We sell toys online under our own brand and want a remote-controlled toy robot for children of three and over. It is a white figure that rolls on a skirt-like base, with lit eyes, ears and chest, a head that turns and arms that pose.

1. We plan 100,000 sets a year. It is a cheap product, and cost decides between solutions that both work.
2. With its arms lowered, the robot must fit 170 x 170 x 310 mm, the inside of our carton. The set must weigh no more than 700 g with its cells.
3. The remote must suit a child's hand: at most 110 x 55 x 35 mm. It should work across a living room.
4. The robot drives on hard indoor floors at 0.1 to 0.3 m/s on fresh cells. When it runs into furniture, it must get away by itself, as small children won't steer it.
5. It tells stories and plays songs. Five functions are chosen on the robot and nine on the remote.
6. The robot runs at 4.5 V from AA cells (IEC LR6, up to 14.5 x 50.5 mm), draws 1.6 W on average and plays for 5 hours. The remote takes AA cells too. Cells need a tool to reach, and one put in backwards must do no harm.
7. Toy safety follows EN 71-1 and ASTM F963. Head and hands hold against a 90 N pull, and hands against 67 N sideways. Face and chest bear a 110 N push, and the ears a finger's 50 N.
8. The arms lift at least 100 degrees and the head turns at least 40 degrees each way. Poses hold, and turning the head must never break a wire.
9. It must survive parcel post and falls from a table. Broken limbs and dead electronics are what come back to us.
10. The maker is a general toy factory with moulding, tool making, printing, welding, electronics and hand assembly. It buys in metalwork, foam, textiles and packaging.

---

Two needs shape this toy more than the rest. It has to free itself from furniture at a low price, and its limbs have to stay on when a child pulls them. I settle the drive first, because it fixes the base, and then the joints.

**Getting off a wall with one motor**

The obvious drive has two motors, one for each wheel. Two 130-size motors could draw 2 x 0.85 = 1.7 A when stalled, and they need two gear trains and something to sense the wall. I use one motor and let the gearing steer. The motor turns an upright shaft, which passes down into a turret and drives a short axle with two wheels. While the robot rolls, the turret stands still. When the robot is blocked, the same torque carries the turret round until the wheels point somewhere free.

The reduction to the upright shaft is 36 x 36 x 42 / 12³ = 31.5, and the last stage adds 22/12, so 58 to 1 in all. At 8,300 rpm the axle turns at 144 rpm, and 30 mm tyres give 0.23 m/s unloaded. The upright shaft has 0.017 N m for running and 0.05 N m at stall. At the running torque the speed falls to about 0.23 x (1 - 0.017/0.05) = 0.15 m/s.

That running torque becomes 0.031 N m at the axle, or 2.1 N at the tyres. With about half of the robot's weight on the tyres and a friction of 0.7, grip ends near 1.6 N at the budgeted 4.5 N, and near 1.9 N if the robot comes out at 5.3 N. So the wheels slip or the turret swings before the motor stalls, unless a child holds both.

For that case I check the last gears. At module 0.7 the 12-tooth pinion has a pitch radius of 4.2 mm, so the stall puts 0.05 / 0.0042 = 12 N on its teeth. Over the 1.5 mm that meshes, bending is 12 / (1.5 x 0.7 x 0.245) = 47 MPa. At module 0.5, as in the other stages, it would be about 130 MPa, and nylon teeth would break. The controller also stops the motor after a second of high current. That doesn't settle it: moist nylon yields near 45 MPa, and by its voltage, current and speed the motor could give up to 0.14 N m at the upright shaft before losses. The stall torque has to be measured, and the pinion needs larger teeth, a stronger plastic or a current limit before release.

The gears are nylon and acetal, and the turret is acetal because the axle runs directly in it. Both driven shafts are cold-headed steel, 2 mm at the ends and 3.2 mm in the middle. Their gears and one wheel are pressed up to the shoulders, and the other wheel up to a gear's hub, so the shafts set the mesh without shims.

**Weight low, and leads that can't be crossed**

The turret sits 32 mm in front of the centre and two plain idlers 33 mm behind it. Three AA cells lie between the idlers, low in the floor plate. They could go in the hips, but 69 g raised by 90 mm lifts the robot's centre of mass by 69 x 90 / 455 = 14 mm, and a tall toy that bumps into things can't spare that. In each cell bay the tip of a plus contact lies 0.7 mm behind the stops that meet the cell. A plus nub of 1 mm reaches it, and the flat end of a reversed cell does not.

The main board lies face down in the hips over a window in the skirt's deck, so all plugs go in from below. Its five sockets have two, three, four, five and six ways, so no two leads can be swapped. The supply and motor leads have a loop that lets the chassis lie beside the skirt while they are plugged in.

**Limbs that a child pulls sideways**

With the arm straight, the claw tip is 42 + 70.5 = 112.5 mm from the shoulder, and 67 N there bends the shoulder with 7.5 N m. A peg that snaps into the torso's 2.4 mm side wall would be cheapest. Its snap hooks would have to hold that moment across the 16 mm of the hole, with about 470 N, so it loses.

Instead a hollow peg, 16 mm across at the outer wall, reaches through two walls, 10 mm apart between their middles. At the outer wall its bore is 11 mm, and the stress is 7,500 / 312 mm³ = 24 MPa, against about 40 MPa at yield for ABS. A keyed acetal hub, screwed to the inner end, runs in the inner wall and keeps the arm in. A tooth on the hub ends the swing at 15 degrees back and 120 up.

The torso is split into front and back, and closes round both shoulders and the neck. So the bores lie on the seam and need no slides. A rubber ring of 1.5 mm cord, squeezed to 1.2 mm, gives each joint its friction. The head has a flanged peg with a 14 mm bore for four wires, and a lug stops it at 45 degrees each way, so the wires can't wind up.

**A face that takes a push**

The visor is clear polycarbonate over a black mask, with both eyes in one frosted moulding behind it. A 110 N push passes through mask and eyes to a plate with light wells. Four props from the back of the helmet stand behind that plate and carry 28 N each. A 2.8 mm rod of 45 mm buckles at about 66 N, and the props thicken toward their roots. On an ear lens, 50 N goes through two legs to a 1.2 mm rib, at about 16 MPa.

**What 100,000 a year asks of the shapes**

At this volume injection moulding suits every plastic piece: ABS for shells, polycarbonate for what is lit or seen through, polypropylene for the sprung keys and the wheels, and a soft elastomer for tyres. Most shell walls are 1.5 mm, and most posts and ribs have 0.7 degrees of draft. Seams are lapped by 1 mm. The skirt needs slides for its sculpted outside; most shells open straight. The cell contacts are stamped.

Welded seams would save screws, but then a returned toy with a dead lamp is scrap. I use screws, and those that close the shells are driven from behind, from below or from the inner sides of the arms. Motor, speaker, switch, plugs, springs, rubber rings and plain pins are bought.

Assembly starts with the skirt, its front plate, side bands and main board. Head and arms are closed first and laid in the torso front, and the torso back goes on. The hips close round the waist. The body is screwed to the deck from below and plugged in, then the chassis is plugged in and fixed with four screws. Service runs the other way: cells are changed through a door in the floor plate, and the drive is reached after those four screws.

**Against the brief**

- Size: met, at 153 x 146 x 280 mm with the arms lowered. The remote is 46 x 95 x 29 mm with its keys.
- Mass: the budget is 540 g. I expect nearer 620 g, still under 700 g; to be weighed.
- Speed: 0.23 m/s free and about 0.15 m/s at running torque, by calculation. How readily the turret swings depends on its drag and the floor; to be tested. The pinion on the upright shaft must first be made safe against a stall.
- Functions: the keys are there, five and nine. Stories and songs need recordings and fitted boards, which aren't in the model yet.
- Supply: 4.5 V. 1.6 W for 5 hours takes 1.8 Ah at full voltage and more as it falls, which is about the limit of a good alkaline cell; to be tested. If the cells give out sooner, the bay has to take six.
- Cells: both doors have a screw, and reversed cells make no contact. Met.
- Pulls and pushes: to be tested. The shoulder's inner wall comes first, since 750 N on 1.6 x 16 mm is 29 MPa. The elbow's 8 mm pivot, which takes 67 N x 70.5 mm = 4.7 N m, still has to be worked out. The rest of EN 71-1 and ASTM F963, from small parts to loudness, awaits its tests too.
- Movement: met, with 120 degrees for the arms and 45 for the head. How long the rubber rings hold a pose is to be tested.
- Post and falls: to be tested.
- Remote range: to be tested. The receiver looks forward from the crest, so from behind it relies on reflections.
- Cost: not costed. 53 different mouldings and 61 screws are the price of a body that opens for repair.

One limit remains. The floor plate clears the ground by 3 mm and its skids by 1.2 mm, so this is a toy for hard floors; carpet will drag on it.

design.py (build123d, millimetres) builds the pieces and their assembly, and ends with product, the parts list, where each made piece names the folder of its shop programs. Its other words: bodies: what moves as one, the first standing still; joins: how the copies of a body hold; joints: a tree, each at 0 in the pose drawn; flexible: thin and springy; stops: copies that meet at the end of a range; couples: gears, screws, belts and cables; rolls: how it runs on the floor; cables: drawn only; order: each copy with the way it comes from, and how far; show: about six seconds of the product at work; along: threaded on before the wire is fixed; beside: lies by the product; limbs: a latch, tab or flap that bends as part of its piece; yearly: how many are made in a year; spec: the ratings, loads, sizes and flows of such a product; drives: what moves each axis; tools: tool points with their payload. Part 1 of 4:

FILE: design.py
"""Remote-controlled toy robot on a rolling skirt: bump-and-go drive, lit eyes, ears and chest, posable neck and arms."""

import math
from functools import cache
from itertools import accumulate

from build123d import *


# ---- Mouldings and screws
WALL = 1.5
THIN = 1.2  # ribs and small hidden walls
LAP, LIP, REBATE = 1, 0.8, 0.7  # lapped seams: the lip's height, and how far under the skin lip and rebate begin
PLAY = 0.2
DRAFT = 0.7  # on posts, ribs and hidden walls
CORNER, ROOT = 0.75, 0.5  # inside radii: between walls, and at the roots of posts and ribs
SCREW = dict(pilot=2.1, clear=2.9, post=5.5, grip=10, well=5.8)  # 2.6 mm tapping screws, in the shells
SMALL = dict(pilot=1.6, clear=2.3, post=4.2, grip=6, well=4.4)  # 2 mm tapping screws, in boards and clamps
BOARD = 1
CORD, CORD_SQUEEZED = 1.5, 1.2  # friction rings, squeezed 20%

# ---- Skirt
CONE = ((65.7, 30), (52.1, 81))  # radius, height
SKIRT_FOOT = 6.4
RING = [(72.2, SKIRT_FOOT), (73.2, 8, 1.2), (67.4, 28.6, 1.2), (64.5, 30.2)]
RING_ROOM = [(70.8, 5), (70.7, 11.2), (66.2, 27.3), (63, 28.8)]
APRON = [(29.2, 16.5), (38.5, 32)]
SHOULDER_CONE = ((68, 62.9, 59.8), (92, 42.9, 32.3))  # height, half width, half depth
DECK, DECK_R = 78, 44.7
CUP_ROOT = 0.4  # in the deck's cup and the niche: no more, so that the hips stand flat
BAND_Z, BAND_END, BAND_DEEP, BAND_LAP, BAND_BORDER = (30.2, 45.8), (40, 45.5), 1.1, 2, 2.8
SKIRT_LINE = [(0, 52.2), (43.9, 52.2), (47.3, 58), (70, 58)]
LINE_WIDE, LINE_DEEP = 0.7, 0.45
LUG_Z, LUG_HALF, LUG_HIGH = (64.4, 73), 9, 2.2
NICHE_Y, NICHE_HALF, NICHE_FOOT = -55.8, 17, 37  # behind the front plate
FLOOR_SCREWS, FLOOR_SEAT = [(sx * 30.5, sy * 55) for sx in (1, -1) for sy in (1, -1)], 15
DECK_WINDOW = (42.6, 62)  # under the main board: its sockets are reached through it, and the leads pass in front and behind

# ---- Front plate
PLATE_OUTLINE = [(21.8, 22.8, 1.5), (24, 28, 1.5), (33.8, 29, 4), (27.8, 68.4, 3.5)]
PLATE_FACE, PLATE_CURVE = ((-60.3, 61.5), (-67.6, 33)), 110  # y and height of the face's top and foot; its radius
PLATE_BROW, PLATE_CHIN = 62, -68.5  # the slope of its brow; the y of its chin
PLATE_PANEL, PANEL_DEEP = [(27, 36.5, 0.8), (24.3, 57.3, 0.8)], 0.8
PLATE_WALL, PLATE_BEVEL = WALL, 3
PLATE_SCREWS, PLATE_LUG_Z, PLATE_LUG_R = [(10, -51.2), (-10, -51.2)], (49, 51), 3.5  # upright screws through its two lugs

# ---- Hips
WAIST = 122
HIP_UPPER = [(41.6, 90), (39.3, 106), (37.7, 114, 12), (33.7, WAIST - 0.5, 1.5), (20, WAIST + 0.6)]
HIP_LOWER = [(44.4, DECK - 5), (44.3, 89), (42.6, 99.2, 0.8), (36, 101.8)]
HIP_PANEL = [(43, 96), (40.9, 111.5, 2), (33, 117.5)]
HIP_PANEL_EDGE = [(27.5, 95), (20.8, 119)]
HIP_LINE = [(10, 97.5), (19.6, 97.5), (22.8, 91.2), (50, 91.2)]
PAD_Z, PAD_R, PAD_Y, PAD_TILT = 97.5, 15.6, -43.8, 7
PAD_KEYS = dict(centre=4.6, inner=7.7, outer=12.7, spoke=2.2)
KEY_PROUD, KEY_PLAY = 1.3, 0.45
CARRIER, KEY_ARM, KEY_FRAME = 1.2, 1.4, (2.9, 4.7)  # the thickness and width of the keys' arms, and their frame from the keys' edge
KEY_GUIDE, KEY_WEB, KEY_BOARD_Y, KEY_SCREW_X = -39.6, -33.8, -27.7, 19.2
WAIST_CENTRE_KEY = ((PAD_KEYS["centre"] + 0.1,) * 2, PAD_Y - KEY_PROUD, KEY_GUIDE + 0.03)  # half length and radius, face, shoulder
HIP_SCREWS, HIP_JOINT = [(25, 107), (-25, 107)], -16.5
DECK_SCREW = (21.5, 34.3)
WAIST_BORE, WAIST_NECK, WAIST_FLANGE = 24.8, 27, 30  # radii of the torso's spigot
WAIST_RIM, WAIST_KEY = 3, 4  # the thickness of the hips' rim round it, and the half width over the keys in front and behind
FLANGE_TOP = WAIST - WAIST_RIM - 0.15
FLANGE_FOOT = FLANGE_TOP - 2.5

# ---- Torso
TORSO_ROWS = [(123, 27.6, 27.6, 2), (128, 29.6, 28.4, 2.1), (134, 33.2, 29.5, 2.2), (142, 36.6, 31, 2.4), (150, 39.8, 32, 2.6), (159, 42.3, 32.3, 2.8), (168, 43.8, 31, 3),
              (177, 44.3, 28.3, 3), (185, 44, 24.5, 3), (191, 43.2, 20, 3), (196, 42, 13.5, 3), (199.5, 40.5, 7, 3)]  # height, half width, half depth, fullness
NECK = 199
TORSO_SIDE = 42.2
TORSO_OUTLINE = [(TORSO_SIDE, 110), (TORSO_SIDE, 193.5, 2.5), (36, 197.9), (28.6, 194.2), (25.6, NECK - 0.3)]
COLLAR_ROWS = [(180, 30.5, 24.8, 2), (193.5, 27.8, 22.8, 2), (201, 23.2, 19.6, 2)]
BELT_R, BELT_TOP = 31, 127
CHEST_Z, CHEST_R, CHEST_Y, DOME_R, DOME_HIGH = 161, 21.1, -40, 16.5, 5
STRIP = ((197.4, -23.6), (172, -36.2))  # height and y of the breastbone's top and foot
STRIP_HALF, STRIP_BASE, STRIP_BEVEL = 10, 13.7, 4
PEC = [(10, 170.7), (20.6, 167.2), (32.5, 170.3), (38, 188), (33.5, 192), (24, 186.6), (10, 182.2)]  # its inner end lies within the breastbone
PEC_PLANE, PEC_FLARE, PEC_DEEP = (-34.5, 0.22, 0.58), 4.6, 14  # y at the second corner, slopes along x and z
SHIELD, SHIELD_Y = [(0, 119), (10, 127.5), (10, 146)], -35.6
SHIELD_INNER = [(0, 124.6), (6.6, 130.4), (6.6, 139)]
VENT, VENT_PITCH, VENT_DEEP, VENT_SLIT = [(15.8, 138), (26.3, 143.6), (26.3, 147.8), (15.8, 142.2)], 8.7, 0.55, 1.6
FLANK_LINE = [(34, 167), (41.3, 159.5)]
UPPER_SCREWS, LOWER_SCREWS, TORSO_JOINT = [(21, 180), (-21, 180)], [(12.7, 134), (-12.7, 134)], -13.5
LAMP_Y, LAMP_SCREW_X, LAMP_EAR, LAMP_RIB = -21.5, 23.5, 4.7, 4.5  # the half width of the cup's ears, and the height of its ribs
SPEAKER_Z, SPEAKER_R, SPEAKER_Y, SPEAKER_DEEP, SPEAKER_SCREW_X = 160, 14.5, 27.4, 7, 19.5
SPEAKER_PAD = 2  # foam of 3, as squeezed
CLAMP_Y = SPEAKER_Y - SPEAKER_DEEP - SPEAKER_PAD
GRILLE_PITCH, GRILLE_SLOT = 3.6, 1.6

# ---- Head
HELMET_ROWS = [(z, a, 0.9 * a, 2.45) for z, a in [(198, 19), (200.3, 26.3), (205.5, 34.2), (212, 39.4), (220, 42.2), (230, 43.2), (240, 43), (248, 41.6), (255, 38.4),
                                                  (263, 32), (268.5, 24), (272, 15.5), (274, 7)]]
FACE_Z, VISOR, VISOR_FULL = 227.4, (35, 21.7), 2.7
BEZEL_WIDE, BEZEL_HIGH, VISOR_LAP, MASK_LAP = 3.6, 0.8, 2.6, 1.4
VISOR_EDGE, VISOR_BACK, MASK_EDGE, MASK_BACK = 2.4, 3, 3.8, 4.3  # under the helmet's skin: the widest lines and the backs of visor and mask
EYE_X, EYE_Z, EYE, STRIPES, STRIPE_PITCH = 14.2, 227, (9.5, 12.5), 8, 2.5
EYE_SEAT, EYE_FACE = -26.5, -29.6
CREST_Z, CREST = 247, [(11.4, 19), (9.6, 29.6, 0.8), (7.4, 30.3), (6.9, 31.7, 0.8)]  # its axis; x and radius
CREST_TOP, CREST_PAD, CREST_PAD_Z, CREST_PAD_HIGH = 33, 15.5, 261, 0.9
IR_Z, IR_HOLE, IR_Y = 270.5, 5.2, -14.4
EAR_Z, EAR_HALF, EAR_OUT, EAR_DEEP = 230, 17.7, 53.2, 10
EAR_LENS = (42.7, 50, 13.6)  # inner and outer x, half height
HEAD_BOARD_Y, HEAD_BOARD, HEAD_BOARD_SCREW_X, EAR_LAMP_X = -2.6, (98, 20), 30, 46.2
BAFFLE_Y, BAFFLE_THICK, BAFFLE_JOINT, BAFFLE_SCREWS = -8.6, 1.3, -22, [(9, 256.5), (-9, 256.5)]
BAFFLE_PROPS, PROP_D, PROP_SEAT = [(s * 12, z) for s in (1, -1) for z in (214.5, 242)], 2.8, 0.5  # behind the rims of the light wells
EAR_LEG_Z, EAR_RIB_X = 11.5, 45  # the legs of an ear lens, and the rib that they stand on
HELMET_SCREWS, HELMET_JOINT = [(24, 254), (-24, 254)], -16
NECK_PEG, NECK_SEAT, NECK_BORE, NECK_FLANGE, NECK_RING_Z = 10, 9, 7, 12.5, 191.6  # radii
SOLE = (10, 21, 1.4)  # the floor is thicker round the peg, for a pull on the head: half widths at its top and foot, and height
COLLAR_RIB = 12.4  # ties the friction ring's shelf to the collar
NECK_TURN, NECK_LUG = 45, (13.5, 3.5)

# ---- Arms
ARM_X, SHOULDER_Z, UPPER_ARM = 57, 180, 42
PAULDRON_ROWS = [(-22, 11.4, 11.3, 2.1), (-18, 12, 12.4, 2.2), (-12, 12.9, 14.4, 2.5), (-5, 13.2, 16, 2.6), (2, 13.2, 16.3, 2.6), (8, 12.9, 14.8, 2.6), (12.5, 12.2, 11.8, 2.5),
                 (15.6, 10.4, 7.7, 2.4), (17.1, 7.6, 3.4, 2.3)]
DISC_X, DISC_TILT, ARMOUR = 11.3, 9, 0.8
ARMOUR_EDGE = [(-20, -7), (-5, -7.8), (-2.5, -17), (20, -16.4), (20, 25), (-20, 25)]
TUBE_R, KNUCKLE_R = 9.8, 11.3
DISC_R, DISC_HIGH = 11.4, 2.4
ARM_SCREW_Z = -27
SHOULDER_PEG, SHOULDER_SEAT, SHOULDER_BORE, SHOULDER_KEY = 8, 7, (4.4, 5.8), (3, 1.1)  # radii; the width and depth of the hub's keys
SHOULDER_RING_X, HUB_X, BEARING_RIB = 36.4, 30, 1.6
BOX_X, BOX_FOOT, BOX_WEB = HUB_X + PLAY, SHOULDER_Z - SHOULDER_PEG - 2 - THIN / 2, SHOULDER_Z + SHOULDER_PEG + 2  # the box round a shoulder's peg
HUB_R, HUB_THICK, HUB_FLOOR, HUB_PLAY = 10.5, 3.6, 2, 0.15
HUB_TOOTH, STOP_THICK = (8.5, 7, 12.4), 2  # a flank's distance from the axis, and where its stop begins and ends along it
SHOULDER_BACK, SHOULDER_UP = 15, 120  # short of the hips and the helmet
FOREARM_DROOP, ELBOW_SWING = 35, 60
ELBOW_ROWS = [(-13.4, 4.5, 3.5, 2), (-11, 9.5, 8, 2), (-6, 13.8, 12.2, 2), (0, 16, 13.9, 2), (8, 17.5, 15.7, 2), (16, 18.2, 17.4, 2), (21.5, 18.1, 18.1, 2), (24.5, 17.3, 17.3, 2)]
CUFF = [(16.3, 20), (16.7, 29.4), (17.3, 30.2), (17.6, 40, "arc"), (16.9, 54.5), (16, 56.5)]  # radius, distance from the elbow
CUFF_END, CUFF_BORE = 56.5, 14.3
GUARD, GUARD_AT, GUARD_HIGH = (17.5, 9.5), (3, 1.5), 1.1
CAPSULE, CAPSULE_AT, CAPSULE_SLOT = (9, 4), (38, -4), (6.5, 1.3)
FOREARM_SCREW = (34, -4)
PIVOT_R, PIVOT_SEAT = 4.05, 3
PALM_HIGH = 6.5
FINGERS = [(-15, 14, 11), (180, 13.5, 10.5), (126, 10.5, 9), (66, 10, 9)]  # angle from the top toward the outside, length, width

FLOOR = 3  # its underside
FLOOR_RIM = [(70.6, FLOOR, 1), (71.7, SKIRT_FOOT - 1.3), (71.7, SKIRT_FOOT - 0.1), (69.8, SKIRT_FOOT - 0.1), (69.1, 8.8), (67.9, 8.8), (67.7, FLOOR + WALL)]
SKIDS, SKID_R, SKID_FOOT = [(0, -65), (55, -34), (-55, -34)], 2.6, 1.2
GRIP_Y, GRIP_Z, GRIP_X, LEAD = 44, 24, 2, 1.2  # the grip for the supply leads, and their diameter
IDLER_X, IDLER_Y, IDLER_R, IDLER_WIDE, IDLER_RIM, IDLER_PIN, HOOD_SCREW = 43, 33, 9, 7, 6, 14, 14.3
SWITCH_AT, SWITCH_Z, SWITCH_SCREW, SWITCH_THROW = (-43, -8), 9.5, 9.5, 3  # a 2 A slide switch with ears
SWITCH_BODY, SWITCH_PITCH, SWITCH_PINS = (6.7, 12.7, 6.4), 4.7, 3.5
BAY_Y = 29
WELL_TOP = 11  # of the collar round the turret

# ---- Cell bays for AA cells (IEC LR6, 14.5 x 50.5)
CELL_PITCH, CELL_LONG, CELL_Z = 14.9, 50.3, 9.05
DOOR, BAY_ROOF, BAY_WALL, BAY_HALF = 1.6, 16.5, 1.3, 28
DOOR_SCREW, DOOR_SEAT, DOOR_LIP = 32.6, 2.3, 0.95
STRIP_THICK, CONTACT_X, CONTACT_HALF, CONTACT_SPAN, TAG_END, CONTACT_HOLE = 0.3, 27.2, 5, (-5.5, 7.3), 10.5, 1.5
PIP, PIP_HIGH, BARB = 3, 0.6, 0.08  # the pip that a cell's plus bears on, or that centres a spring
PLUS_X = CONTACT_X - STRIP_THICK - PIP_HIGH
SPRING_WIRE, SPRING_D, SPRING_FREE = 0.5, (7.5, 4.5), 7  # conical, 1.15 N/mm: 4.7 N as fitted, 3.4 N on the shortest cell
SPRING_FITTED = CONTACT_X - STRIP_THICK + PLUS_X - CELL_LONG
PIP_RECESS = 0.7  # behind the stops, so that the shortest plus nub of IEC LR6, 1 mm, reaches the pip
CELL_STOP = PLUS_X - PIP_RECESS  # meets a cell's base before its spring is solid, and keeps a reversed cell off the pip
DOOR_TONGUE, RETAINER = 4, (2.25, 4.8, 0.5)  # the tongues' half width; the washer that keeps the screw in the door
DOOR_BOSS = DOOR_SEAT + 1.4
DOOR_POST = DOOR_BOSS + RETAINER[2]

# ---- Drive
MODULE, AXLE_MODULE, BACKLASH = 0.5, 0.7, 0.06  # the last stage has larger teeth, to bear the stalled motor
PINION, CROWN, IDLE_WHEEL, OUTPUT_WHEEL, AXLE_CROWN = 12, 36, 36, 42, 22  # teeth: 58 to 1 in all
SHAFT, SHAFT_CHAMFER, TIGHT, FREE = 2, 0.2, 1.92, 2.15  # the shafts, and the holes that grip them or run on them
SHAFT_BODY, PINION_CAP = 3.2, 1  # the thick middle of a shaft, up to which its gears and wheels are pressed; the closed end of the motor's pinion
TURRET_Y, TURRET_R, TURRET_FOOT, TURRET_TOP, TURRET_NECK, TURRET_SCREW = -32, 23.2, 3.6, 32.6, 4, 16
WHEEL_R, WHEEL_X, TYRE_WIDE, RIM_R, BEAD, CHEEK_X, AXLE = 15, 8, 6, 12.5, 0.5, 15.2, 42
AXLE_CROWN_X, AXLE_HUB = -AXLE_MODULE * PINION / 2, 2.5  # the pitch plane, and the hub in front of it
SPUR_Y = TURRET_Y + MODULE * (PINION + OUTPUT_WHEEL) / 2
CROWN_Y = SPUR_Y + MODULE * (PINION + IDLE_WHEEL) / 2
UPRIGHT, PINION_WIDE, SPUR_WIDE, OUTPUT_WIDE, OUTPUT_HUB = (20, 56), 4.5, 2.6, 2.9, 7
CASE_FOOT, CASE_WALL, CASE_HALF, CASE_Y = 33, THIN, 13.6, (-45.6, 36.35)
OUTPUT_Z, SPUR_Z, CROWN_Z, MOTOR_Z, GEAR_PIN = 39.2, 42.5, 45.6, 50.6, (34, 24)
MOTOR_Y, MOTOR, MOTOR_SHAFT, MOTOR_GRIP = 9.5, (20, 15, 25), 9.5, 5  # its face; the 130-size can; its shaft, and how much of that the pinion grips
CASE_TOP = MOTOR_Z + MOTOR[1] / 2 + 0.05 + CASE_WALL
CASE_MOUNTS = [(s * 16.4, y) for y in (-7, 24) for s in (1, -1)]
LID_SCREWS = [(0, CASE_Y[0] - 2.8), *CASE_MOUNTS[2:]]

# ---- Boards
MAIN_BOARD, MAIN_BOARD_Z = (56, 36), 84  # it lies face down over the deck's window
MAIN_BOARD_SCREWS = [(s * 24.5, 0) for s in (1, -1)]
SOCKETS = dict(cells=(2, -15, 14), motor=(3, -7, 14), head=(4, 10, 14), torso=(5, -14, -14), keys=(6, 0, -14))  # JST PH: ways, x, y on the board; no two are alike, so no leads can be swapped
WAY_NAMES = {2: "Two-way", 3: "Three-way", 4: "Four-way", 5: "Five-way", 6: "Six-way"}
KEY_BOARD_R, PLUG_TOP = 17.5, 8
KEY_LEADS, HEAD_LEAD, RECEIVER_LEAD, REMOTE_LEADS = 15.4, 2, 7, 80.5  # where leads are soldered in: heights on their boards
PAD_SWITCH, REMOTE_SWITCH, KEY_GAP, KEY_TRAVEL, KEY_SPARE = 4.3, 1.5, 0.4, 0.25, 0.35  # key switches: heights, the gap over them, travel, spare stroke

# ---- Remote control
REMOTE_AT = (148, -70, 0)
REMOTE = [(19, 0, 12), (22.2, 40, 200), (23.2, 92.6, 13), (0, 94.6, 100)]
REMOTE_FRONT, REMOTE_BACK, REMOTE_EDGE = -9, 18.6, 3.6  # depths
REMOTE_FLANK = 1.8  # the wall round its edge
REMOTE_PAD_Z, REMOTE_KEYS = 72.5, dict(centre=4.1, inner=7, outer=12.1, spoke=2)
ROUND_KEYS, ROUND_KEY_R = [52 - 8.3 * k for k in range(3)], 3.1
INLAY_R, INLAY_STEM, INLAY_END, INLAY_FLANGE = 17, 8.2, 29.5, 1.2
CHIN = [(10, 20.7), (14.3, 33), (26, 44.4)]
OVAL_KEY_Z, OVAL_KEY = 11.5, ((9.5, 3.6), REMOTE_FRONT - 0.7, REMOTE_FRONT + WALL + 0.03)  # half length and radius, face, shoulder
REMOTE_CENTRE_KEY = ((REMOTE_KEYS["centre"],) * 2, REMOTE_FRONT - 1.7, REMOTE_FRONT + THIN + 0.03)
REMOTE_WEB, REMOTE_BOARD_Y, REMOTE_BAY_Z, EMITTER_Z = -6.1, -2.4, 41, 89.6
TOP_SCREWS, CHIN_SCREWS, REMOTE_BOARD_SCREWS = ([(s * x, z) for s in (1, -1)] for x, z in ((14.9, 87), (12.8, 20), (12.8, 46)))
REMOTE_SCREW_SEAT, ROUND_KEY_ROOT = 1.1, (6.9, 4)

# ---------------------------------------------------------------- Shapes that many pieces use
FAR = 400
PLANES = {"x": Plane.YZ, "y": Plane.XZ, "z": Plane.XY}


def sin(degrees):
    return math.sin(math.radians(degrees))


def cos(degrees):
    return math.cos(math.radians(degrees))


def tan(degrees):
    return math.tan(math.radians(degrees))


def level(axis, at):
    """The sketch plane across that axis: it is drawn in (y, z), (x, z) or (x, y)."""
    return PLANES[axis].offset(-at if axis == "y" else at)


def both(half):
    """An outline from its right half, which is listed upward."""
    return [*half, *((-p[0], *p[1:]) for p in reversed(half) if p[0])]


def box_points(u0, u1, v0, v1, radius=0):
    return [(u0, v0, radius), (u1, v0, radius), (u1, v1, radius), (u0, v1, radius)]


def outline(points, inset=0.0):
    """A closed wire, moved in by inset. A point is (u, v), (u, v, corner radius), or (u, v, "arc") in the middle of an arc."""
    spots = [Vector(p[0], p[1]) for p in points]
    turn = math.copysign(1, sum(a.cross(b).Z for a, b in zip(spots, spots[1:] + spots[:1])))
    corners = []
    for k, (p, spot) in enumerate(zip(points, spots)):
        a, b = (spot - spots[k - 1]).normalized(), (spots[(k + 1) % len(spots)] - spot).normalized()
        spot += Vector(-a.Y - b.Y, a.X + b.X) * (turn * inset / (1 + a.dot(b)))
        kind, bend = p[2] if len(p) > 2 else 0, a.get_angle(b)
        if kind and kind != "arc":
            radius = max(kind - inset * turn * math.copysign(1, a.cross(b).Z), 0.2)
            reach = radius * tan(bend / 2)
            corners.append([spot - a * reach, spot + (b - a).normalized() * (radius / cos(bend / 2) - radius), spot + b * reach])
        else:
            corners.append([spot, None] if kind else [spot])
    edges = []
    for k, corner in enumerate(corners):
        after = corners[(k + 1) % len(corners)]
        if len(corner) == 3:
            edges.append(Edge.make_three_point_arc(*corner))
        if len(corner) == 2:
            edges.append(Edge.make_three_point_arc(corners[k - 1][-1], corner[0], after[0]))
        elif len(after) != 2 and (after[0] - corner[-1]).length > 1e-6:
            edges.append(Edge.make_line(corner[-1], after[0]))
    return Wire(edges)


def oval(a, b, full=2.0, at=(0, 0)):
    """A closed curve of half axes a and b: an ellipse if full is 2."""
    turns = [108 + 18 * k for k in range(20)]
    reach = [(abs(cos(t)) ** full + abs(sin(t)) ** full) ** (-1 / full) for t in turns]
    return Wire([Edge.make_spline([Vector(at[0] + a * r * cos(t), at[1] + b * r * sin(t)) for t, r in zip(turns, reach)], periodic=True, parameters=list(range(21)))])


def prism(axis, points, start, end, draft=0.0, inset=0.0, true_at=None):
    """An outline drawn along an axis. It narrows by draft from start to end, and has its own size at true_at, or else at start."""
    if not draft:
        return Solid.extrude(level(axis, start) * Face(outline(points, inset)), level(axis, end).origin - level(axis, start).origin)
    slope, true_at = math.copysign(1, end - start) * tan(draft), start if true_at is None else true_at
    return Solid.make_loft([level(axis, h) * outline(points, inset + slope * (h - true_at)) for h in (start, end)], ruled=True)


def oval_prism(axis, at, half_axes, start, end, draft=0.0, inset=0.0, full=2.0):
    insets = (inset, inset + tan(draft) * abs(end - start))
    return Solid.make_loft([level(axis, h) * oval(half_axes[0] - d, half_axes[1] - d, full, at) for h, d in zip((start, end), insets)], ruled=True)


def turned(axis, points, at=(0, 0), inset=0.0):
    """A profile of (radius, place along the axis), turned about that axis. An open profile is closed to the axis."""
    if inset:
        points = [p if len(p) < 3 or p[2] == "arc" or p[2] > inset + 0.2 else p[:2] for p in points]
        section = Face(outline(both(points), inset)) & Face(outline(box_points(0, FAR, -FAR, FAR)))
    else:
        section = Face(outline([(0, points[0][1]), *points, (0, points[-1][1])] if points[0][0] and points[-1][0] else points))
    return about(axis, section, at)


def about(axis, section, at=(0, 0)):
    plane = Plane(PLANES[axis].from_local_coords(at), z_dir={"x": (1, 0, 0), "y": (0, 1, 0), "z": (0, 0, 1)}[axis])
    return Solid.revolve(plane * Rot(0, 0, 101) * Rot(90, 0, 0) * section.face(), 360, Axis(plane.origin, plane.z_dir))


def hoop(axis, points, at=(0, 0)):
    """A closed profile turned about an axis."""
    return about(axis, Face(outline(points)), at)


def rod(axis, at, d, start, end, draft=0.0):
    """A round bar of diameter d at start, which narrows by draft toward end."""
    return turned(axis, [(d / 2, start), (d / 2 - tan(draft) * abs(end - start), end)], at)


def slab(axis, start, end):
    return prism(axis, box_points(-FAR, FAR, -FAR, FAR), start, end)


def block(x0, x1, y0, y1, z0, z1):
    return prism("z", box_points(x0, x1, y0, y1), z0, z1)


def flipped(solid, axis="x"):
    return solid.mirror(PLANES[axis])


def pair(solid, axis="x"):
    return [solid, flipped(solid, axis)]


def stroke(points, wide):
    """The outline of a line of that width."""
    spots, left, right = [Vector(*p) for p in points], [], []
    for k, spot in enumerate(spots):
        a = (spot - spots[k - 1] if k else spots[1] - spot).normalized()
        b = (spots[k + 1] - spot).normalized() if k + 1 < len(spots) else a
        aside = Vector(-a.Y - b.Y, a.X + b.X) * (wide / 2 / (1 + a.dot(b)))
        left.append(tuple(spot + aside)[:2])
        right.append(tuple(spot - aside)[:2])
    return left + right[::-1]


def even(rows, count):
    """Rows at even steps, on curves that pass through the given ones and never overshoot them."""
    steps = [math.hypot(b[0] - a[0], max(abs(b[1] - a[1]), abs(b[2] - a[2]))) for a, b in zip(rows, rows[1:])]
    rates = [[(v - u) / h for u, v in zip(a, b)] for a, b, h in zip(rows, rows[1:], steps)]
    slopes = [rates[0], *([2 * p * q / (p + q) if p * q > 0 else 0 for p, q in zip(a, b)] for a, b in zip(rates, rates[1:])), rates[-1]]
    run, out = [0, *accumulate(steps)], []
    for i in range(count):
        s = i * run[-1] / (count - 1)
        k = min(sum(s > r for r in run[1:]), len(steps) - 1)
        t, h = (s - run[k]) / steps[k], steps[k]
        out.append([(1 + 2 * t) * (1 - t) ** 2 * a + t * (1 - t) ** 2 * h * p + t * t * (3 - 2 * t) * b + t * t * (t - 1) * h * q
                    for a, b, p, q in zip(rows[k], rows[k + 1], slopes[k], slopes[k + 1])])
    return out


def sunk(rows, inset):
    """The rows of the surface that lies inset under that of rows."""
    out = []
    for k, (h, a, b, full) in enumerate(rows):
        low, high = rows[max(k - 1, 0)], rows[min(k + 1, len(rows) - 1)]
        slopes = [(high[i] - low[i]) / (high[0] - low[0]) for i in (1, 2)]
        lift = inset * sum(slopes) / 2 / math.hypot(1, sum(slopes) / 2)
        out.append((h + lift, *(size + s * lift - inset * math.hypot(1, s) for size, s in zip((a, b), slopes)), full))
    return out


def lofted(axis, rows, inset=0.0, count=0, way=1):
    """A body through rows of (place, half width, half depth, fullness): smooth through count sections, or else ruled."""
    rows = sunk(even(rows, count) if count else rows, inset)
    return Solid.make_loft([level(axis, way * h) * oval(a, b, full) for h, a, b, full in rows], ruled=not count)


def half_shell(form, axis, side, lipped, lap=None):
    """The half of the hollow form(inset) on that side of its parting, with a lip or a rebate along the seam, as far as lap reaches."""
    seam = slab(axis, side * 0.3, -side * LAP) if lipped else slab(axis, -side, side * (LAP + PLAY))
    with BuildPart() as shell:
        add(form(0))
        add(slab(axis, 0, -side * FAR), mode=Mode.SUBTRACT)
        add(form(LIP if lipped else REBATE) & (seam & lap if lap else seam), mode=Mode.ADD if lipped else Mode.SUBTRACT)
        add(form(WALL), mode=Mode.SUBTRACT)
    return shell.part


def inside(form, solids):
    """Posts, tubes and ribs, cut off where they reach into the wall."""
    return [piece for solid in solids for piece in (solid & form).solids()]


def in_plane(axis, at):
    """Picks the edges that lie in the plane across that axis."""
    return lambda edge: all(abs(getattr(p, axis.upper()) - at) < 0.001 for p in edge.positions([0, 0.3, 0.6, 1]))


def sharp_corners(shape, pick, way=1):
    """Those of the picked edges that are sharp inside corners, or with way -1 sharp outside ones."""
    normals, found = {}, []
    for face in shape.faces():
        for edge in (e for e in face.edges() if e.length > 0.01 and pick(e)):
            normal = face.normal_at(edge.position_at(0.5))
            other = normals.setdefault(edge, normal)
            if normal.get_angle(other) > 20 and way * normal.cross(edge.tangent_at(0.5)).dot(other) > 0:
                found.append(edge)
    return found


def post_roots(shape, spots):
    """The closed edges at which posts and wells along y stand on a shell."""
    return sharp_corners(shape, lambda edge: edge.is_closed and any(math.dist(tuple(edge.position_at(0))[::2], at) < SCREW["post"] for at in spots))


def new_roots(builder, pick=lambda edge: True):
    """The sharp inside corners that the last feature made."""
    new = builder.edges(Select.LAST)
    return sharp_corners(builder.part, lambda edge: edge in new and pick(edge))


def rounded_pockets(room, axis, mouth):
    """The pockets of a room, with their floors and corners rounded."""
    return [pocket.fillet(CORNER, pocket.edges().filter_by(in_plane(axis, mouth), reverse=True)) for pocket in room.solids()]


def post(axis, at, tip, root, size=SCREW):
    return rod(axis, at, size["post"], tip, root, -DRAFT)


def pilot(axis, at, tip, way, size=SCREW, deep=None):
    """The hole in which a tapping screw forms its thread, with a lead-in; it has its size 3 deep."""
    r, deep = size["pilot"] / 2, deep or size["grip"]
    return turned(axis, [(r + 0.5, tip - way * 0.2), (r + 2.7 * tan(DRAFT), tip + way * 0.3), (r - (deep - 3) * tan(DRAFT), tip + way * deep)], at)


def well(axis, at, tip, mouth, size=SCREW, wall=THIN):
    """The tube that sinks a screw's head."""
    return rod(axis, at, size["well"] + 2 * wall, tip, mouth, -DRAFT)


def well_hole(axis, at, tip, mouth, size=SCREW):
    """The room for a screw and its driver: the head bears one wall short of the well's tip."""
    way = math.copysign(1, mouth - tip)
    seat, r = tip + way * WALL, size["well"] / 2
    return turned(axis, [(size["clear"] / 2, tip - way), (size["clear"] / 2, seat), (r, seat), (r + tan(DRAFT) * abs(mouth - seat), mouth)], at)


def tab(reach, r, turn=0.0):
    """The outline of a round-ended tab from the origin."""
    points = [(0, -r), (reach, -r), (reach + r, 0, "arc"), (reach, r), (0, r)]
    return [(u * cos(turn) - v * sin(turn), u * sin(turn) + v * cos(turn), *more) for u, v, *more in points]


def cap(r, base, top):
    """The points of a spherical cap's profile, from its rim to its pole."""
    half = math.atan2(abs(top - base), r)
    ball = r / math.sin(2 * half)
    return [(r, base), (ball * math.sin(half), top - math.copysign(ball * (1 - math.cos(half)), top - base), "arc"), (0, top)]


def moved(points, u, v):
    return [(p[0] + u, p[1] + v, *p[2:]) for p in points]


def stadium(u, v, half_long, r):
    return moved([(r - half_long, -r), (half_long - r, -r), (half_long, 0, "arc"), (half_long - r, r), (r - half_long, r), (-half_long, 0, "arc")], u, v)


# ---------------------------------------------------------------- Skirt
def cone_r(z):
    (r0, z0), (r1, z1) = CONE
    return r0 + (r1 - r0) * (z - z0) / (z1 - z0)


def skirt_cone(inset, low=0, high=95):
    step = inset * math.hypot(1, cone_r(0) - cone_r(1))
    return turned("z", [(cone_r(z) - step, z) for z in (low, high)])


def deck_cup(grow=0.0):
    """The cup in which the hips stand."""
    return rod("z", (0, 0), 2 * (DECK_R + grow), DECK - grow, DECK + 25, -DRAFT)


def niche(grow=0.0):
    """The flat behind the front plate, through which its lugs pass."""
    if grow:
        return prism("z", box_points(-NICHE_HALF, NICHE_HALF, -80, NICHE_Y), NICHE_FOOT - grow, DECK, -DRAFT, -grow, NICHE_FOOT + 2.5)
    return prism("y", box_points(-NICHE_HALF, NICHE_HALF, NICHE_FOOT, DECK), NICHE_Y, -80, -2)


@cache
def skirt_form(inset):
    low = SKIRT_FOOT - 3 * bool(inset)
    shoulder = Solid.make_loft([level("z", z) * Wire([Edge.make_ellipse(a, b)]) for z, a, b, _ in sunk([(*row, 2) for row in SHOULDER_CONE], inset)], ruled=True)
    with BuildPart() as form:
        add(skirt_cone(inset, low))
        add(slab("z", SHOULDER_CONE[0][0] + 1, SHOULDER_CONE[1][0] + 10) - shoulder, mode=Mode.SUBTRACT)
        add([deck_cup(inset)], mode=Mode.SUBTRACT)
        add(niche(inset), mode=Mode.SUBTRACT)
    return form.part


def band_window():
    """The left band's opening, bevelled above and below."""
    (z0, z1), (x0, x1) = BAND_Z, BAND_END
    r0, r1 = cone_r(z0), cone_r(z1)
    slot = hoop("z", [(r0 - 5, z0 + 0.25), (r0 + 1, z0 - 0.05), (r0 + 3, z0 + 4), (r1 + 3, z1 + 0.6), (r1 - 5, z1 - 1)])
    lean = (x1 - x0) / (z1 - z0)
    return slot & prism("y", [(x0 - 3 * lean, z0 - 3), (90, z0 - 3), (90, z1 + 3), (x1 + 3 * lean, z1 + 3)], -90, 90)


def band_border():
    """The sunk border along the top and the ends of the left band's opening."""
    (z0, z1), (x0, x1) = BAND_Z, BAND_END
    top, lean = z1 + BAND_BORDER, (x1 - x0) / (z1 - z0)
    step = hoop("z", [(cone_r(z0) - LINE_DEEP, z0 + 0.2), (cone_r(z0) + 1, z0 + 0.1), (cone_r(top) + 1, top + 2), (cone_r(top - 1) - LINE_DEEP, top - 1)])
    return step & prism("y", moved([(x0 - 3 * lean, z0 - 3), (90, z0 - 3), (90, z1 + 6), (x1 + 6 * lean, z1 + 6)], -BAND_BORDER, 0), -90, 90)


def plate_lugs(grow, start, end, draft):
    """The front plate's lugs along y, or the slots for them.."""
    return [prism("y", box_points(x - PLATE_LUG_R, x + PLATE_LUG_R, *PLATE_LUG_Z), start, end, draft, -grow, end if grow else y) for x, y in PLATE_SCREWS]


def aprons(grow):
    """Where the cone comes down through the ring, in front and behind."""
    return [prism("y", both(APRON), way * (40 - grow), way * 80, -2, -grow, way * 66) for way in (1, -1)]


def skirt_line():
    """The panel line: a groove with flared walls, which steps up toward each side."""
    _, (x0, z0), (x1, z1), _ = SKIRT_LINE

    def groove(z):
        r, half = cone_r(z), LINE_WIDE / 2
        return hoop("z", [(r - LINE_DEEP, z - half), (r + 1, z - half - 0.3), (r + 1, z + half + 1), (r - LINE_DEEP - 0.1, z + half - 0.3)])

    skin = skirt_cone(-1, 40, 62) - skirt_cone(LINE_DEEP - 0.1, 39, 63)
    return Part() + [groove(z0) & slab("x", -x0, x0), *pair(groove(z1) & slab("x", x1, FAR)), *pair(skin & prism("y", stroke([(x0 - 0.2, z0 - 0.3), (x1 + 0.2, z1 + 0.3)], LINE_WIDE), -80, 80))]


def make_skirt():
    ring = turned("z", RING) - aprons(0)
    ring_room = turned("z", RING_ROOM) - aprons(WALL)
    room = skirt_form(WALL).fillet(ROOT, sharp_corners(skirt_form(WALL), lambda edge: edge.position_at(0.5).Z > SKIRT_FOOT, -1))
    z0, z1 = LUG_Z
    lugs = turned("z", [(cone_r(z0) - 1, z0 - 1), (cone_r(z0) + LUG_HIGH, z0, 0.6), (cone_r(z1) + LUG_HIGH, z1 - 0.3, 0.6), (cone_r(z1) - 1, z1 + 1)])
    lugs &= block(-80, 80, -LUG_HALF, LUG_HALF, 0, FAR)
    plate_posts = [prism("z", moved(tab(4, SCREW["post"] / 2, 90), x, y - 4), PLATE_LUG_Z[1], DECK, -DRAFT) for x, y in PLATE_SCREWS]
    with BuildPart() as skirt:
        add(skirt_form(0))
        fillet(sharp_corners(skirt.part, lambda edge: True), CUP_ROOT)
        add([ring, lugs - skirt_cone(LIP)])
        add(room + ring_room - [*(post("z", at, FLOOR_SEAT, 50) for at in FLOOR_SCREWS), *plate_posts], mode=Mode.SUBTRACT)
        add(pair(band_window()), mode=Mode.SUBTRACT)
        add(pair(band_border()), mode=Mode.SUBTRACT)
        add(skirt_line() - niche(), mode=Mode.SUBTRACT)
        add([post("z", at, MAIN_BOARD_Z, DECK - 0.5, SMALL) for at in MAIN_BOARD_SCREWS])
        fillet(new_roots(skirt), ROOT)
        add([pilot("z", at, MAIN_BOARD_Z, -1, SMALL) for at in MAIN_BOARD_SCREWS], mode=Mode.SUBTRACT)
        add([pilot("z", at, FLOOR_SEAT, 1, deep=18) for at in FLOOR_SCREWS], mode=Mode.SUBTRACT)
        add([pilot("z", at, PLATE_LUG_Z[1], 1, deep=19.5) for at in PLATE_SCREWS], mode=Mode.SUBTRACT)
        add(plate_lugs(0.15, NICHE_Y - 0.5, NICHE_Y + WALL + 0.3, 8), mode=Mode.SUBTRACT)
        with BuildSketch(level("z", DECK)):
            with GridLocations(2 * DECK_SCREW[0], 2 * DECK_SCREW[1], 2, 2):
                Circle(SCREW["clear"] / 2)
            RectangleRounded(*DECK_WINDOW, 4)
        extrude(amount=-WALL, mode=Mode.SUBTRACT)
    return skirt.part


def make_side_band():
    """The left band; the right one is the same, turned round. Its raised field keys it in the window, and its rim is cemented to the skirt."""
    (z0, z1), (x0, x1) = BAND_Z, BAND_END
    low, high = (math.sqrt((cone_r(z) - WALL) ** 2 - x * x) for x, z in ((x0, z0), (x1, z1)))
    with BuildPart() as band:
        add(skirt_cone(WALL + 0.05, 20, 55))
        add(prism("x", both([(low + BAND_LAP + 0.6, z0 - BAND_LAP, 2), (high + BAND_LAP - 1, z1 + BAND_LAP, 2)]), 25, 80), mode=Mode.INTERSECT)
        add(skirt_cone(BAND_DEEP, 20, 55) & prism("x", both([(low - 0.7, z0 + 0.6), (high, z1 - 0.6)]), 25, 80))
        add(skirt_cone(WALL + THIN, 19, 56), mode=Mode.SUBTRACT)
    return band.part


def plate_face(inset):
    """All that lies behind the front plate's curved face."""
    (y1, z1), (y0, z0) = PLATE_FACE
    lean = (y1 - y0) / (z1 - z0)
    return turned("z", [(PLATE_CURVE - lean * (z - z1) - inset * math.hypot(1, lean), z) for z in (15, 75)], (0, y1 + PLATE_CURVE))


def plate_bevel(inset):
    """All that lies beyond the bevel along the left side of the face."""
    y1 = PLATE_FACE[0][0]
    (x_low, z_low, _), (x_high, z_high, _) = PLATE_OUTLINE[2:]
    ends = []
    for y, z in PLATE_FACE:
        x, r = x_low + (x_high - x_low) * (z - z_low) / (z_high - z_low) - PLATE_BEVEL, PLATE_CURVE + y1 - y
        ends.append(Vector(x, y + r - math.sqrt(r * r - x * x), z))
    return Plane(ends[0], z_dir=Vector(1, 1, 0).cross(ends[0] - ends[1])) * slab("z", -inset, 30)


@cache
def plate_form(inset):
    """The face, with bevelled sides, a brow that slopes back to the skirt, and a chin that stands upright."""
    y, z = PLATE_FACE[0]
    middle = y + PLATE_CURVE
    brow = [(middle - PLATE_CHIN, 10), (middle - PLATE_CHIN, z - (y - PLATE_CHIN) * tan(PLATE_BROW)), (PLATE_CURVE - 8, z + 8 * tan(PLATE_BROW))]
    with BuildPart() as form:
        add(prism("y", both(PLATE_OUTLINE), -44, -70, 4, inset, true_at=-55))
        add(plate_face(inset + PANEL_DEEP * bool(inset)), mode=Mode.INTERSECT)
        add(turned("z", brow, (0, middle), inset), mode=Mode.INTERSECT)
        add(pair(plate_bevel(inset)), mode=Mode.SUBTRACT)
    return form.part


def make_front_plate():
    """Its lugs pass through the skirt, and are screwed from below."""
    y = PLATE_SCREWS[0][1]
    noses = [turned("z", [(PLATE_LUG_R + 1 - 0.5 * end, z) for z, end in zip((PLATE_LUG_Z[0] - 0.1, PLATE_LUG_Z[1] - 0.5, PLATE_LUG_Z[1] + 0.1), (0, 0, 1))], (x, y - 1.2)) for x, _ in PLATE_SCREWS]
    lugs = [lug & (nose + slab("y", -80, y)) for lug, nose in zip(plate_lugs(0, -70, y + 5, 0.5), noses)]
    with BuildPart() as plate:
        add(plate_form(0))
        add(prism("y", both(PLATE_PANEL), -50, -75) - plate_face(PANEL_DEEP), mode=Mode.SUBTRACT)
        add([plate_form(PLATE_WALL), skirt_cone(-0.05)], mode=Mode.SUBTRACT)
        add(inside(plate_face(PANEL_DEEP + 1), lugs))
        add([rod("z", at, SCREW["clear"], PLATE_LUG_Z[0] - 1, PLATE_LUG_Z[1] + 1) for at in PLATE_SCREWS], mode=Mode.SUBTRACT)
    return plate.part


# ---------------------------------------------------------------- Hips and key pad
def pad_cone(inset):
    """The cone on which the key pad's face lies."""
    return turned("z", [(-PAD_Y - inset - tan(PAD_TILT) * h, PAD_Z + h) for h in (-25, 25)])


@cache
def hips_form(inset, side):
    with BuildPart() as form:
        add(turned("z", HIP_LOWER, inset=inset))
        if inset == WALL:  # the room is rounded under the step
            fillet(sharp_corners(form.part, lambda edge: PAD_Z < edge.position_at(0).Z < HIP_LOWER[2][1], -1), CORNER)
        add(turned("z", HIP_UPPER, inset=inset))
        if side < 0:
            add(turned("z", HIP_PANEL, inset=inset) & prism("y", both(HIP_PANEL_EDGE), -15, -50, 8, inset, true_at=-33))
            add(rod("y", (0, PAD_Z), 2 * (PAD_R + 0.7 - inset), -30, -50, 4) & pad_cone(inset))
        add(slab("z", 0, DECK - 2 * bool(inset)), mode=Mode.SUBTRACT)
    return form.part


def key_outlines(keys, z):
    """The four sector keys round a centre key: top, left, bottom, right."""
    def edge(r):
        return 45 - math.degrees(math.asin(keys["spoke"] / r))

    inner, outer = keys["inner"], keys["outer"]
    shape = [(outer, -edge(outer)), (outer, 0, "arc"), (outer, edge(outer)), (inner, edge(inner)), (inner, 0, "arc"), (inner, -edge(inner))]
    return [[(r * cos(turn + t), z + r * sin(turn + t), *more) for r, t, *more in shape] for turn in (90, 180, 270, 0)]


def key_shapes(keys, z, start, end, inset=0.0, draft=0.0):
    return [prism("y", points, start, end, draft, inset) for points in key_outlines(keys, z)]


def key_places(keys, z):
    """Where the switches stand: centre, top, left, bottom, right."""
    r = (keys["inner"] + keys["outer"]) / 2
    return [(0, z), (0, z + r), (-r, z), (0, z - r), (r, z)]


def hips_line(side):
    points = HIP_LINE if side < 0 else [(0, HIP_LINE[-1][1]), HIP_LINE[-1]]
    skin = turned("z", HIP_LOWER, inset=-1) - turned("z", HIP_LOWER, inset=LINE_DEEP)
    if side > 0:
        return skin & slab("z", points[0][1] - LINE_WIDE / 2, points[0][1] + LINE_WIDE / 2)
    return pair((skin & prism("y", stroke([(PAD_R + 0.5, PAD_Z), *points[1:]], LINE_WIDE), 3, -50)).solid())


def deck_lugs(side):
    """Two blocks against the wall, into which the screws from under the deck go."""
    x, y = DECK_SCREW
    return [prism("y", box_points(s * x - 2.7, s * x + 2.7, DECK, DECK + 9.5), side * 46, side * (y - 2.7), DRAFT) for s in (1, -1)]


def hips_half(side):
    def form(inset):
        return hips_form(inset, side)

    under = WAIST - WAIST_RIM
    rim = hoop("z", [(WAIST_NECK, under), (38, under - 0.8), (38, WAIST), (WAIST_NECK, WAIST)]) & slab("y", 0 if side < 0 else LAP + PLAY, side * FAR)
    keys = pair(prism("y", box_points(WAIST_KEY - 2.6, WAIST_KEY, FLANGE_FOOT, under + 1), side * (WAIST_NECK + 2 * PLAY), side * 40, -1))  # keep the torso from turning
    with BuildPart() as hips:
        add(half_shell(form, "y", side, side < 0, slab("z", DECK + 0.5 - side, FAR)))
        add(inside(form(LIP if side < 0 else REBATE), [rim]))
        fillet(new_roots(hips, lambda edge: abs(edge.position_at(0.5).Y) > 2), CORNER)
        add(inside(form(LIP if side < 0 else REBATE), [*deck_lugs(side), *keys]))
        add([pilot("z", (s * DECK_SCREW[0], side * DECK_SCREW[1]), DECK, 1, deep=8) for s in (1, -1)], mode=Mode.SUBTRACT)
        add(rod("z", (0, 0), 2 * (WAIST_NECK + PLAY), WAIST - 5, WAIST + 5), mode=Mode.SUBTRACT)
        add(hips_line(side), mode=Mode.SUBTRACT)
    return hips.part


def shield_half(z):
    """The half width of the shield's point, which runs on from the torso over the hips."""
    (_, z0), (x, z1) = SHIELD[:2]
    return x * (z - z0) / (z1 - z0)


def make_hips_front():
    key_screws = [(s * KEY_SCREW_X, PAD_Z) for s in (1, -1)]
    tip = prism("y", both([SHIELD[0], (shield_half(WAIST - 0.3), WAIST - 0.3)]), -30, SHIELD_Y, 1.5, true_at=SHIELD_Y)
    with BuildPart() as hips:
        add(hips_half(-1))
        add(inside(hips_form(LIP, -1), [post("y", at, HIP_JOINT, -45) for at in HIP_SCREWS]))
        add(inside(hips_form(LIP, -1), [rod("y", at, 5.7, KEY_WEB, -45, -1) + post("y", at, KEY_BOARD_Y, KEY_WEB - 1, SMALL) for at in key_screws]))
        add(inside(hips_form(LIP, -1), [rod("y", (0, PAD_Z), 2 * PAD_KEYS["centre"] + 3.4, KEY_GUIDE, -45, -1)]))  # guides the centre key
        fillet(new_roots(hips), ROOT)
        add(tip - hips_form(LIP, -1))
        add([pilot("y", at, HIP_JOINT, -1) for at in HIP_SCREWS], mode=Mode.SUBTRACT)
        add([pilot("y", at, KEY_BOARD_Y, -1, SMALL, 7) for at in key_screws], mode=Mode.SUBTRACT)
        add([rod("y", (0, PAD_Z), 2 * (PAD_KEYS["centre"] + KEY_PLAY), -36, -50, 1), *key_shapes(PAD_KEYS, PAD_Z, -36, -50, -KEY_PLAY - 0.1, 1)], mode=Mode.SUBTRACT)
    return hips.part


def make_hips_back():
    with BuildPart() as hips:
        add(hips_half(1))
        add(inside(hips_form(REBATE, 1), [well("y", at, HIP_JOINT, 45) for at in HIP_SCREWS]))
        fillet(new_roots(hips), ROOT)
        add([well_hole("y", at, HIP_JOINT, 45) for at in HIP_SCREWS], mode=Mode.SUBTRACT)
    return hips.part


def key_root(keys):
    """Where the arm of a sector key joins the frame: outward, and aside."""
    return keys["outer"] + KEY_FRAME[0] - 0.4, 0.6 * keys["outer"] - 0.8


def key_web(keys, z, front, deep):
    """The eight-sided frame, which also feeds the melt, and the springy arms that carry the four sector keys."""
    (out, aside), half = key_root(keys), keys["outer"] + KEY_FRAME[0]
    frame = moved(both([(aside + 1.1, -half), (half, -aside - 1.1), (half, aside + 1.1), (aside + 1.1, half)]), 0, z)
    path = [(0.8 * keys["outer"], 1 - aside), (out - 1.1, 1 - aside), (out - 1.1, aside), (half + 0.5, aside)]
    with BuildPart() as web:
        add(prism("y", frame, front, front + deep, inset=KEY_FRAME[0] - KEY_FRAME[1]))
        add(prism("y", frame, front, front + deep), mode=Mode.SUBTRACT)
        for turn in (0, 90, 180, 270):
            add(prism("y", stroke([(u * cos(turn) - v * sin(turn), z + u * sin(turn) + v * cos(turn)) for u, v in path], KEY_ARM), front, front + CARRIER))
    return web.part


def key_pockets(keys, z, start, end, nub):
    """Each sector key is cored out beside a rib, which presses the switch."""
    spots = key_places(keys, z)[1:]
    ribs = [prism("y", box_points(x - 0.6, x + 0.6, h - 4.6, h + 4.6) if x == 0 else box_points(x - 4.6, x + 4.6, h - 0.6, h + 0.6), start + 1, end - 1, -DRAFT) for x, h in spots]
    pockets = [shape - rib for shape, rib in zip(key_shapes(keys, z, start, end, 1.1, DRAFT), ribs)]
    return pockets, [rod("y", at, 1.1, start - 1, nub) for at in spots]


def key_bar(size, inset, start, end):
    """A round or round-ended bar along y; size is its half length and its radius."""
    half_long, r = size
    return rod("y", (0, 0), 2 * (r - inset), start, end, DRAFT) if half_long == r else prism("y", stadium(0, 0, half_long - inset, r - inset), start, end, DRAFT)


def plunger(size, face, shoulder, board, switch):
    """A loose key. Its shoulder keeps it in, its pin presses the switch, and its skirt keeps the board from harm under a blow."""
    foot = board - KEY_GAP - KEY_TRAVEL - KEY_SPARE
    with BuildPart() as key:
        add(key_bar(size, 0, shoulder + 0.5, face))
        fillet(key.edges().group_by(Axis.Y)[0], 0.6)
        add(key_bar(size, -THIN, foot, shoulder))
        add([key_bar(size, 0, foot, shoulder + 1.1), key_bar(size, 1.1, shoulder + 2, face + THIN)], mode=Mode.SUBTRACT)
        add(rod("y", (0, 0), 1.8, board - switch - KEY_GAP, face + 0.5, -DRAFT))
    return key.part

def make_waist_centre_key():
    return plunger(*WAIST_CENTRE_KEY, KEY_BOARD_Y, PAD_SWITCH)


def make_waist_keys():
    back = KEY_WEB + CARRIER
    pockets, nubs = key_pockets(PAD_KEYS, PAD_Z, back, -50, KEY_BOARD_Y - PAD_SWITCH - KEY_GAP)
    with BuildPart() as keys:
        add(key_shapes(PAD_KEYS, PAD_Z, back, -50, -0.1, DRAFT))
        add(pad_cone(-KEY_PROUD), mode=Mode.INTERSECT)
        fillet(keys.edges().filter_by(lambda e: max(v.Y for v in e.vertices()) < back - 3), 0.6)
        add(key_web(PAD_KEYS, PAD_Z, KEY_WEB, 2.8))
        add([rod("y", (s * KEY_SCREW_X, PAD_Z), 6.8, KEY_WEB, KEY_BOARD_Y, DRAFT) for s in (1, -1)])
        add([rod("y", (s * KEY_SCREW_X, PAD_Z), 4.7, KEY_WEB, KEY_BOARD_Y, -DRAFT) for s in (1, -1)], mode=Mode.SUBTRACT)
        add([pocket & pad_cone(THIN - KEY_PROUD) for pocket in pockets], mode=Mode.SUBTRACT)
        add(nubs)
    return keys.part


# ---------------------------------------------------------------- Torso
def pec_plate(inset):
    """The left breast plate: a flat facet with bevels that run back into the chest."""
    y, along_x, along_z = PEC_PLANE
    wires = []
    for deep, flare in ((inset * math.hypot(1, along_x, along_z), inset * 0.7), (PEC_DEEP, inset * 1.1 - PEC_FLARE)):
        corners = [edge.position_at(0) for edge in outline(PEC, flare).order_edges()]
        wires.append(Wire.make_polygon([(p.X, y + deep + along_x * (p.X - PEC[1][0]) + along_z * (p.Y - PEC[1][1]), p.Y) for p in corners]))
    return Solid.make_loft(wires, ruled=True)


def breastbone(inset):
    (z1, y1), (z0, y0) = STRIP
    wires = []
    for z in (z1 + 1, z0):
        y = y0 + (y1 - y0) * (z - z0) / (z1 - z0) + inset * 1.1
        half = [(STRIP_HALF, y), (STRIP_HALF + 0.8, y + STRIP_BEVEL / 2), (STRIP_BASE, y + STRIP_BEVEL / 2 + 0.8), (STRIP_BASE + 0.6, -12)]
        wires.append(level("z", z) * outline(both([(x - inset, v + (inset * 0.2 if k else 0)) for k, (x, v) in enumerate(half)])))
    return Solid.make_loft(wires, ruled=True) & prism("y", box_points(-30, 30, z0 - 5, z1), -10, -50, 2, inset, true_at=y1)


def shield(inset):
    foot = WAIST + 0.4
    return prism("y", both([(shield_half(foot), foot), *SHIELD[1:]]), -20, SHIELD_Y + inset, 1.5, inset, true_at=SHIELD_Y)


@cache
def trunk(inset):
    return lofted("z", TORSO_ROWS, inset, 15)


def torso_outline(inset, side):
    return prism("y", both(TORSO_OUTLINE), -side * 25, side * 50, 1, inset, true_at=0)


@cache
def torso_form(inset, side):
    with BuildPart() as form:
        add(trunk(inset))
        add(lofted("z", COLLAR_ROWS, inset))
        if side < 0:
            add(pair(pec_plate(inset)))
        add(torso_outline(inset, side), mode=Mode.INTERSECT)
        if inset == WALL:  # the room is rounded under the collar and the shoulders
            fillet(sharp_corners(form.part, lambda edge: edge.position_at(0.5).Z > NECK_RING_Z + 0.4, -1), CORNER)
        if side < 0:
            add(breastbone(inset))
            add(shield(inset))
            add(turned("y", [(CHEST_R + 0.8, -18), (CHEST_R, CHEST_Y + 2.6, 2), (CHEST_R - 2, CHEST_Y)], (0, CHEST_Z), inset))
    return form.part


def waist_ring():
    """The belt, and below it the flanged spigot round which the hips close."""
    bore = WAIST_BORE - 0.5
    return hoop("z", [(bore, FLANGE_FOOT), (WAIST_FLANGE, FLANGE_FOOT + 0.2), (WAIST_FLANGE, FLANGE_TOP - 0.25), (WAIST_NECK, FLANGE_TOP, ROOT), (WAIST_NECK, WAIST + 0.2, ROOT),
                      (BELT_R, WAIST + 0.6, 0.4), (BELT_R, BELT_TOP, 0.5), (WAIST_NECK + 0.6, BELT_TOP + 0.6), (bore, BELT_TOP - 1.5)])


def waist_bore(grow=0.0):
    """It widens behind the belt, to keep the wall even."""
    bore, room = WAIST_BORE + grow, WAIST_NECK + 1.1 + grow
    return turned("z", [(bore, FLANGE_FOOT - 3), (bore, WAIST + 1.6), (room, WAIST + 2.6, CORNER), (room, BELT_TOP - 1.2, CORNER), (room - 3.6, BELT_TOP + 1.5)])


def shoulder_pockets(side, mouth):
    """They core out a shoulder's box. The peg runs in its inner wall and in the thickened side wall, and the friction ring in the rib between.."""
    inner, outer = (BOX_X + BEARING_RIB, SHOULDER_RING_X - BEARING_RIB / 2), SHOULDER_RING_X + BEARING_RIB / 2
    below, above = (BOX_FOOT + THIN, BOX_WEB - THIN / 2), (BOX_WEB + THIN / 2, NECK)
    cells = [(*inner, *below), (outer, TORSO_SIDE - 2.4, *below), (*inner, *above), (outer, 50, *above)]
    room = trunk(WALL) & torso_outline(WALL, side)
    pockets = [rounded_pockets(prism("y", box_points(*cell), mouth, side * 40, DRAFT) & room, "y", mouth)[0] for cell in cells]
    if side < 0:  # the first reaches on into the breast plate
        pockets[0] = prism("y", box_points(*cells[0], CORNER), mouth, -40, DRAFT) & torso_form(WALL, side)
    return [copy for pocket in pockets for copy in pair(pocket)]


def torso_half(side):
    def form(inset):
        return torso_form(inset, side)

    def box_root(edge):
        at = edge.position_at(0.5)
        return abs(at.X) > BOX_X - 0.5 and abs(at.Y) > 2 and BOX_FOOT - 1 < at.Z < (BOX_FOOT if side < 0 else NECK)

    def collar_root(edge):
        at = edge.position_at(0.5)
        top = NECK - WALL - PLAY if side < 0 and abs(at.X) < COLLAR_RIB else z + 1
        return abs(at.X) < COLLAR_RIB + 2 and abs(at.Y) > 2 and z < at.Z < top

    def belt_root(edge):
        at = edge.position_at(0.5)
        return edge.length > 20 and math.hypot(at.X, at.Y) > WAIST_NECK + 1 and BELT_TOP < at.Z < BELT_TOP + 1

    mouth, z = 0 if side < 0 else LAP + PLAY, NECK_RING_Z
    sections = [box_points(BOX_X, 50, BOX_FOOT, NECK + 2, 1), box_points(COLLAR_RIB, COLLAR_RIB + THIN, z, NECK + 2)]
    ribs = [rib for section in sections for rib in pair(prism("y", section, mouth, side * 40, -DRAFT))]
    ribs.append(prism("y", box_points(-19, 19, z - 0.8, z + 0.8), mouth, side * 40, -DRAFT))
    with BuildPart() as torso:
        add(half_shell(form, "y", side, side < 0, slab("z", BELT_TOP + 2, FAR)))
        add(waist_ring() & slab("y", 0, side * FAR))
        add(waist_bore(), mode=Mode.SUBTRACT)
        add(prism("y", box_points(-WAIST_KEY - 0.15, WAIST_KEY + 0.15, FLANGE_FOOT - 1, FLANGE_TOP + 0.5), side * (WAIST_NECK + 0.1), side * 40, -1), mode=Mode.SUBTRACT)  # for the keys in the hips
        add(inside(form(LIP if side < 0 else REBATE), ribs))
        fillet(sharp_corners(torso.part, lambda edge: box_root(edge) or belt_root(edge)), ROOT)
        fillet(sharp_corners(torso.part, collar_root), CORNER)
        add(shoulder_pockets(side, mouth), mode=Mode.SUBTRACT)
        add(rod("z", (0, 0), 2 * (NECK_SEAT + CORD_SQUEEZED), z - 3, NECK + 1), mode=Mode.SUBTRACT)
        add(rod("x", (0, SHOULDER_Z), 2 * (SHOULDER_SEAT + CORD_SQUEEZED), -50, 50), mode=Mode.SUBTRACT)
    return torso.part


def flank_spot(turn, along):
    """The (y, z) of a point on a flank of the hub's tooth; turn is the way that the flank faces, from straight down toward the back."""
    return HUB_TOOTH[0] * sin(turn) - along * cos(turn), -HUB_TOOTH[0] * cos(turn) - along * sin(turn)


def shoulder_stops(side):
    """The ribs that the hubs' teeth meet: in front with the arms raised, behind with the arms swung back.."""
    x, (flank, start, end) = HUB_X - HUB_THICK, HUB_TOOTH
    if side < 0:
        return pair(prism("y", box_points(x, x + STOP_THICK, SHOULDER_Z + flank + 0.04, NECK + 2), -start, -40, -DRAFT, true_at=-(start + end) / 2))
    turn = 180 - SHOULDER_UP + SHOULDER_BACK
    rib = prism("y", box_points(x, x + STOP_THICK, *(SHOULDER_Z + flank_spot(turn, along)[1] for along in (end, start))), LAP + PLAY, 40, -DRAFT)
    return pair(rib - prism("x", moved([flank_spot(turn, 0), flank_spot(turn, 20), (-5, -20), (-5, 0)], 0.02, SHOULDER_Z), 0, 50))


def vents(deep):
    return [v for k in (0, 1) for v in pair(prism("y", moved(VENT, 0, -k * VENT_PITCH), -10, -40, -1, true_at=-25) - trunk(deep))]
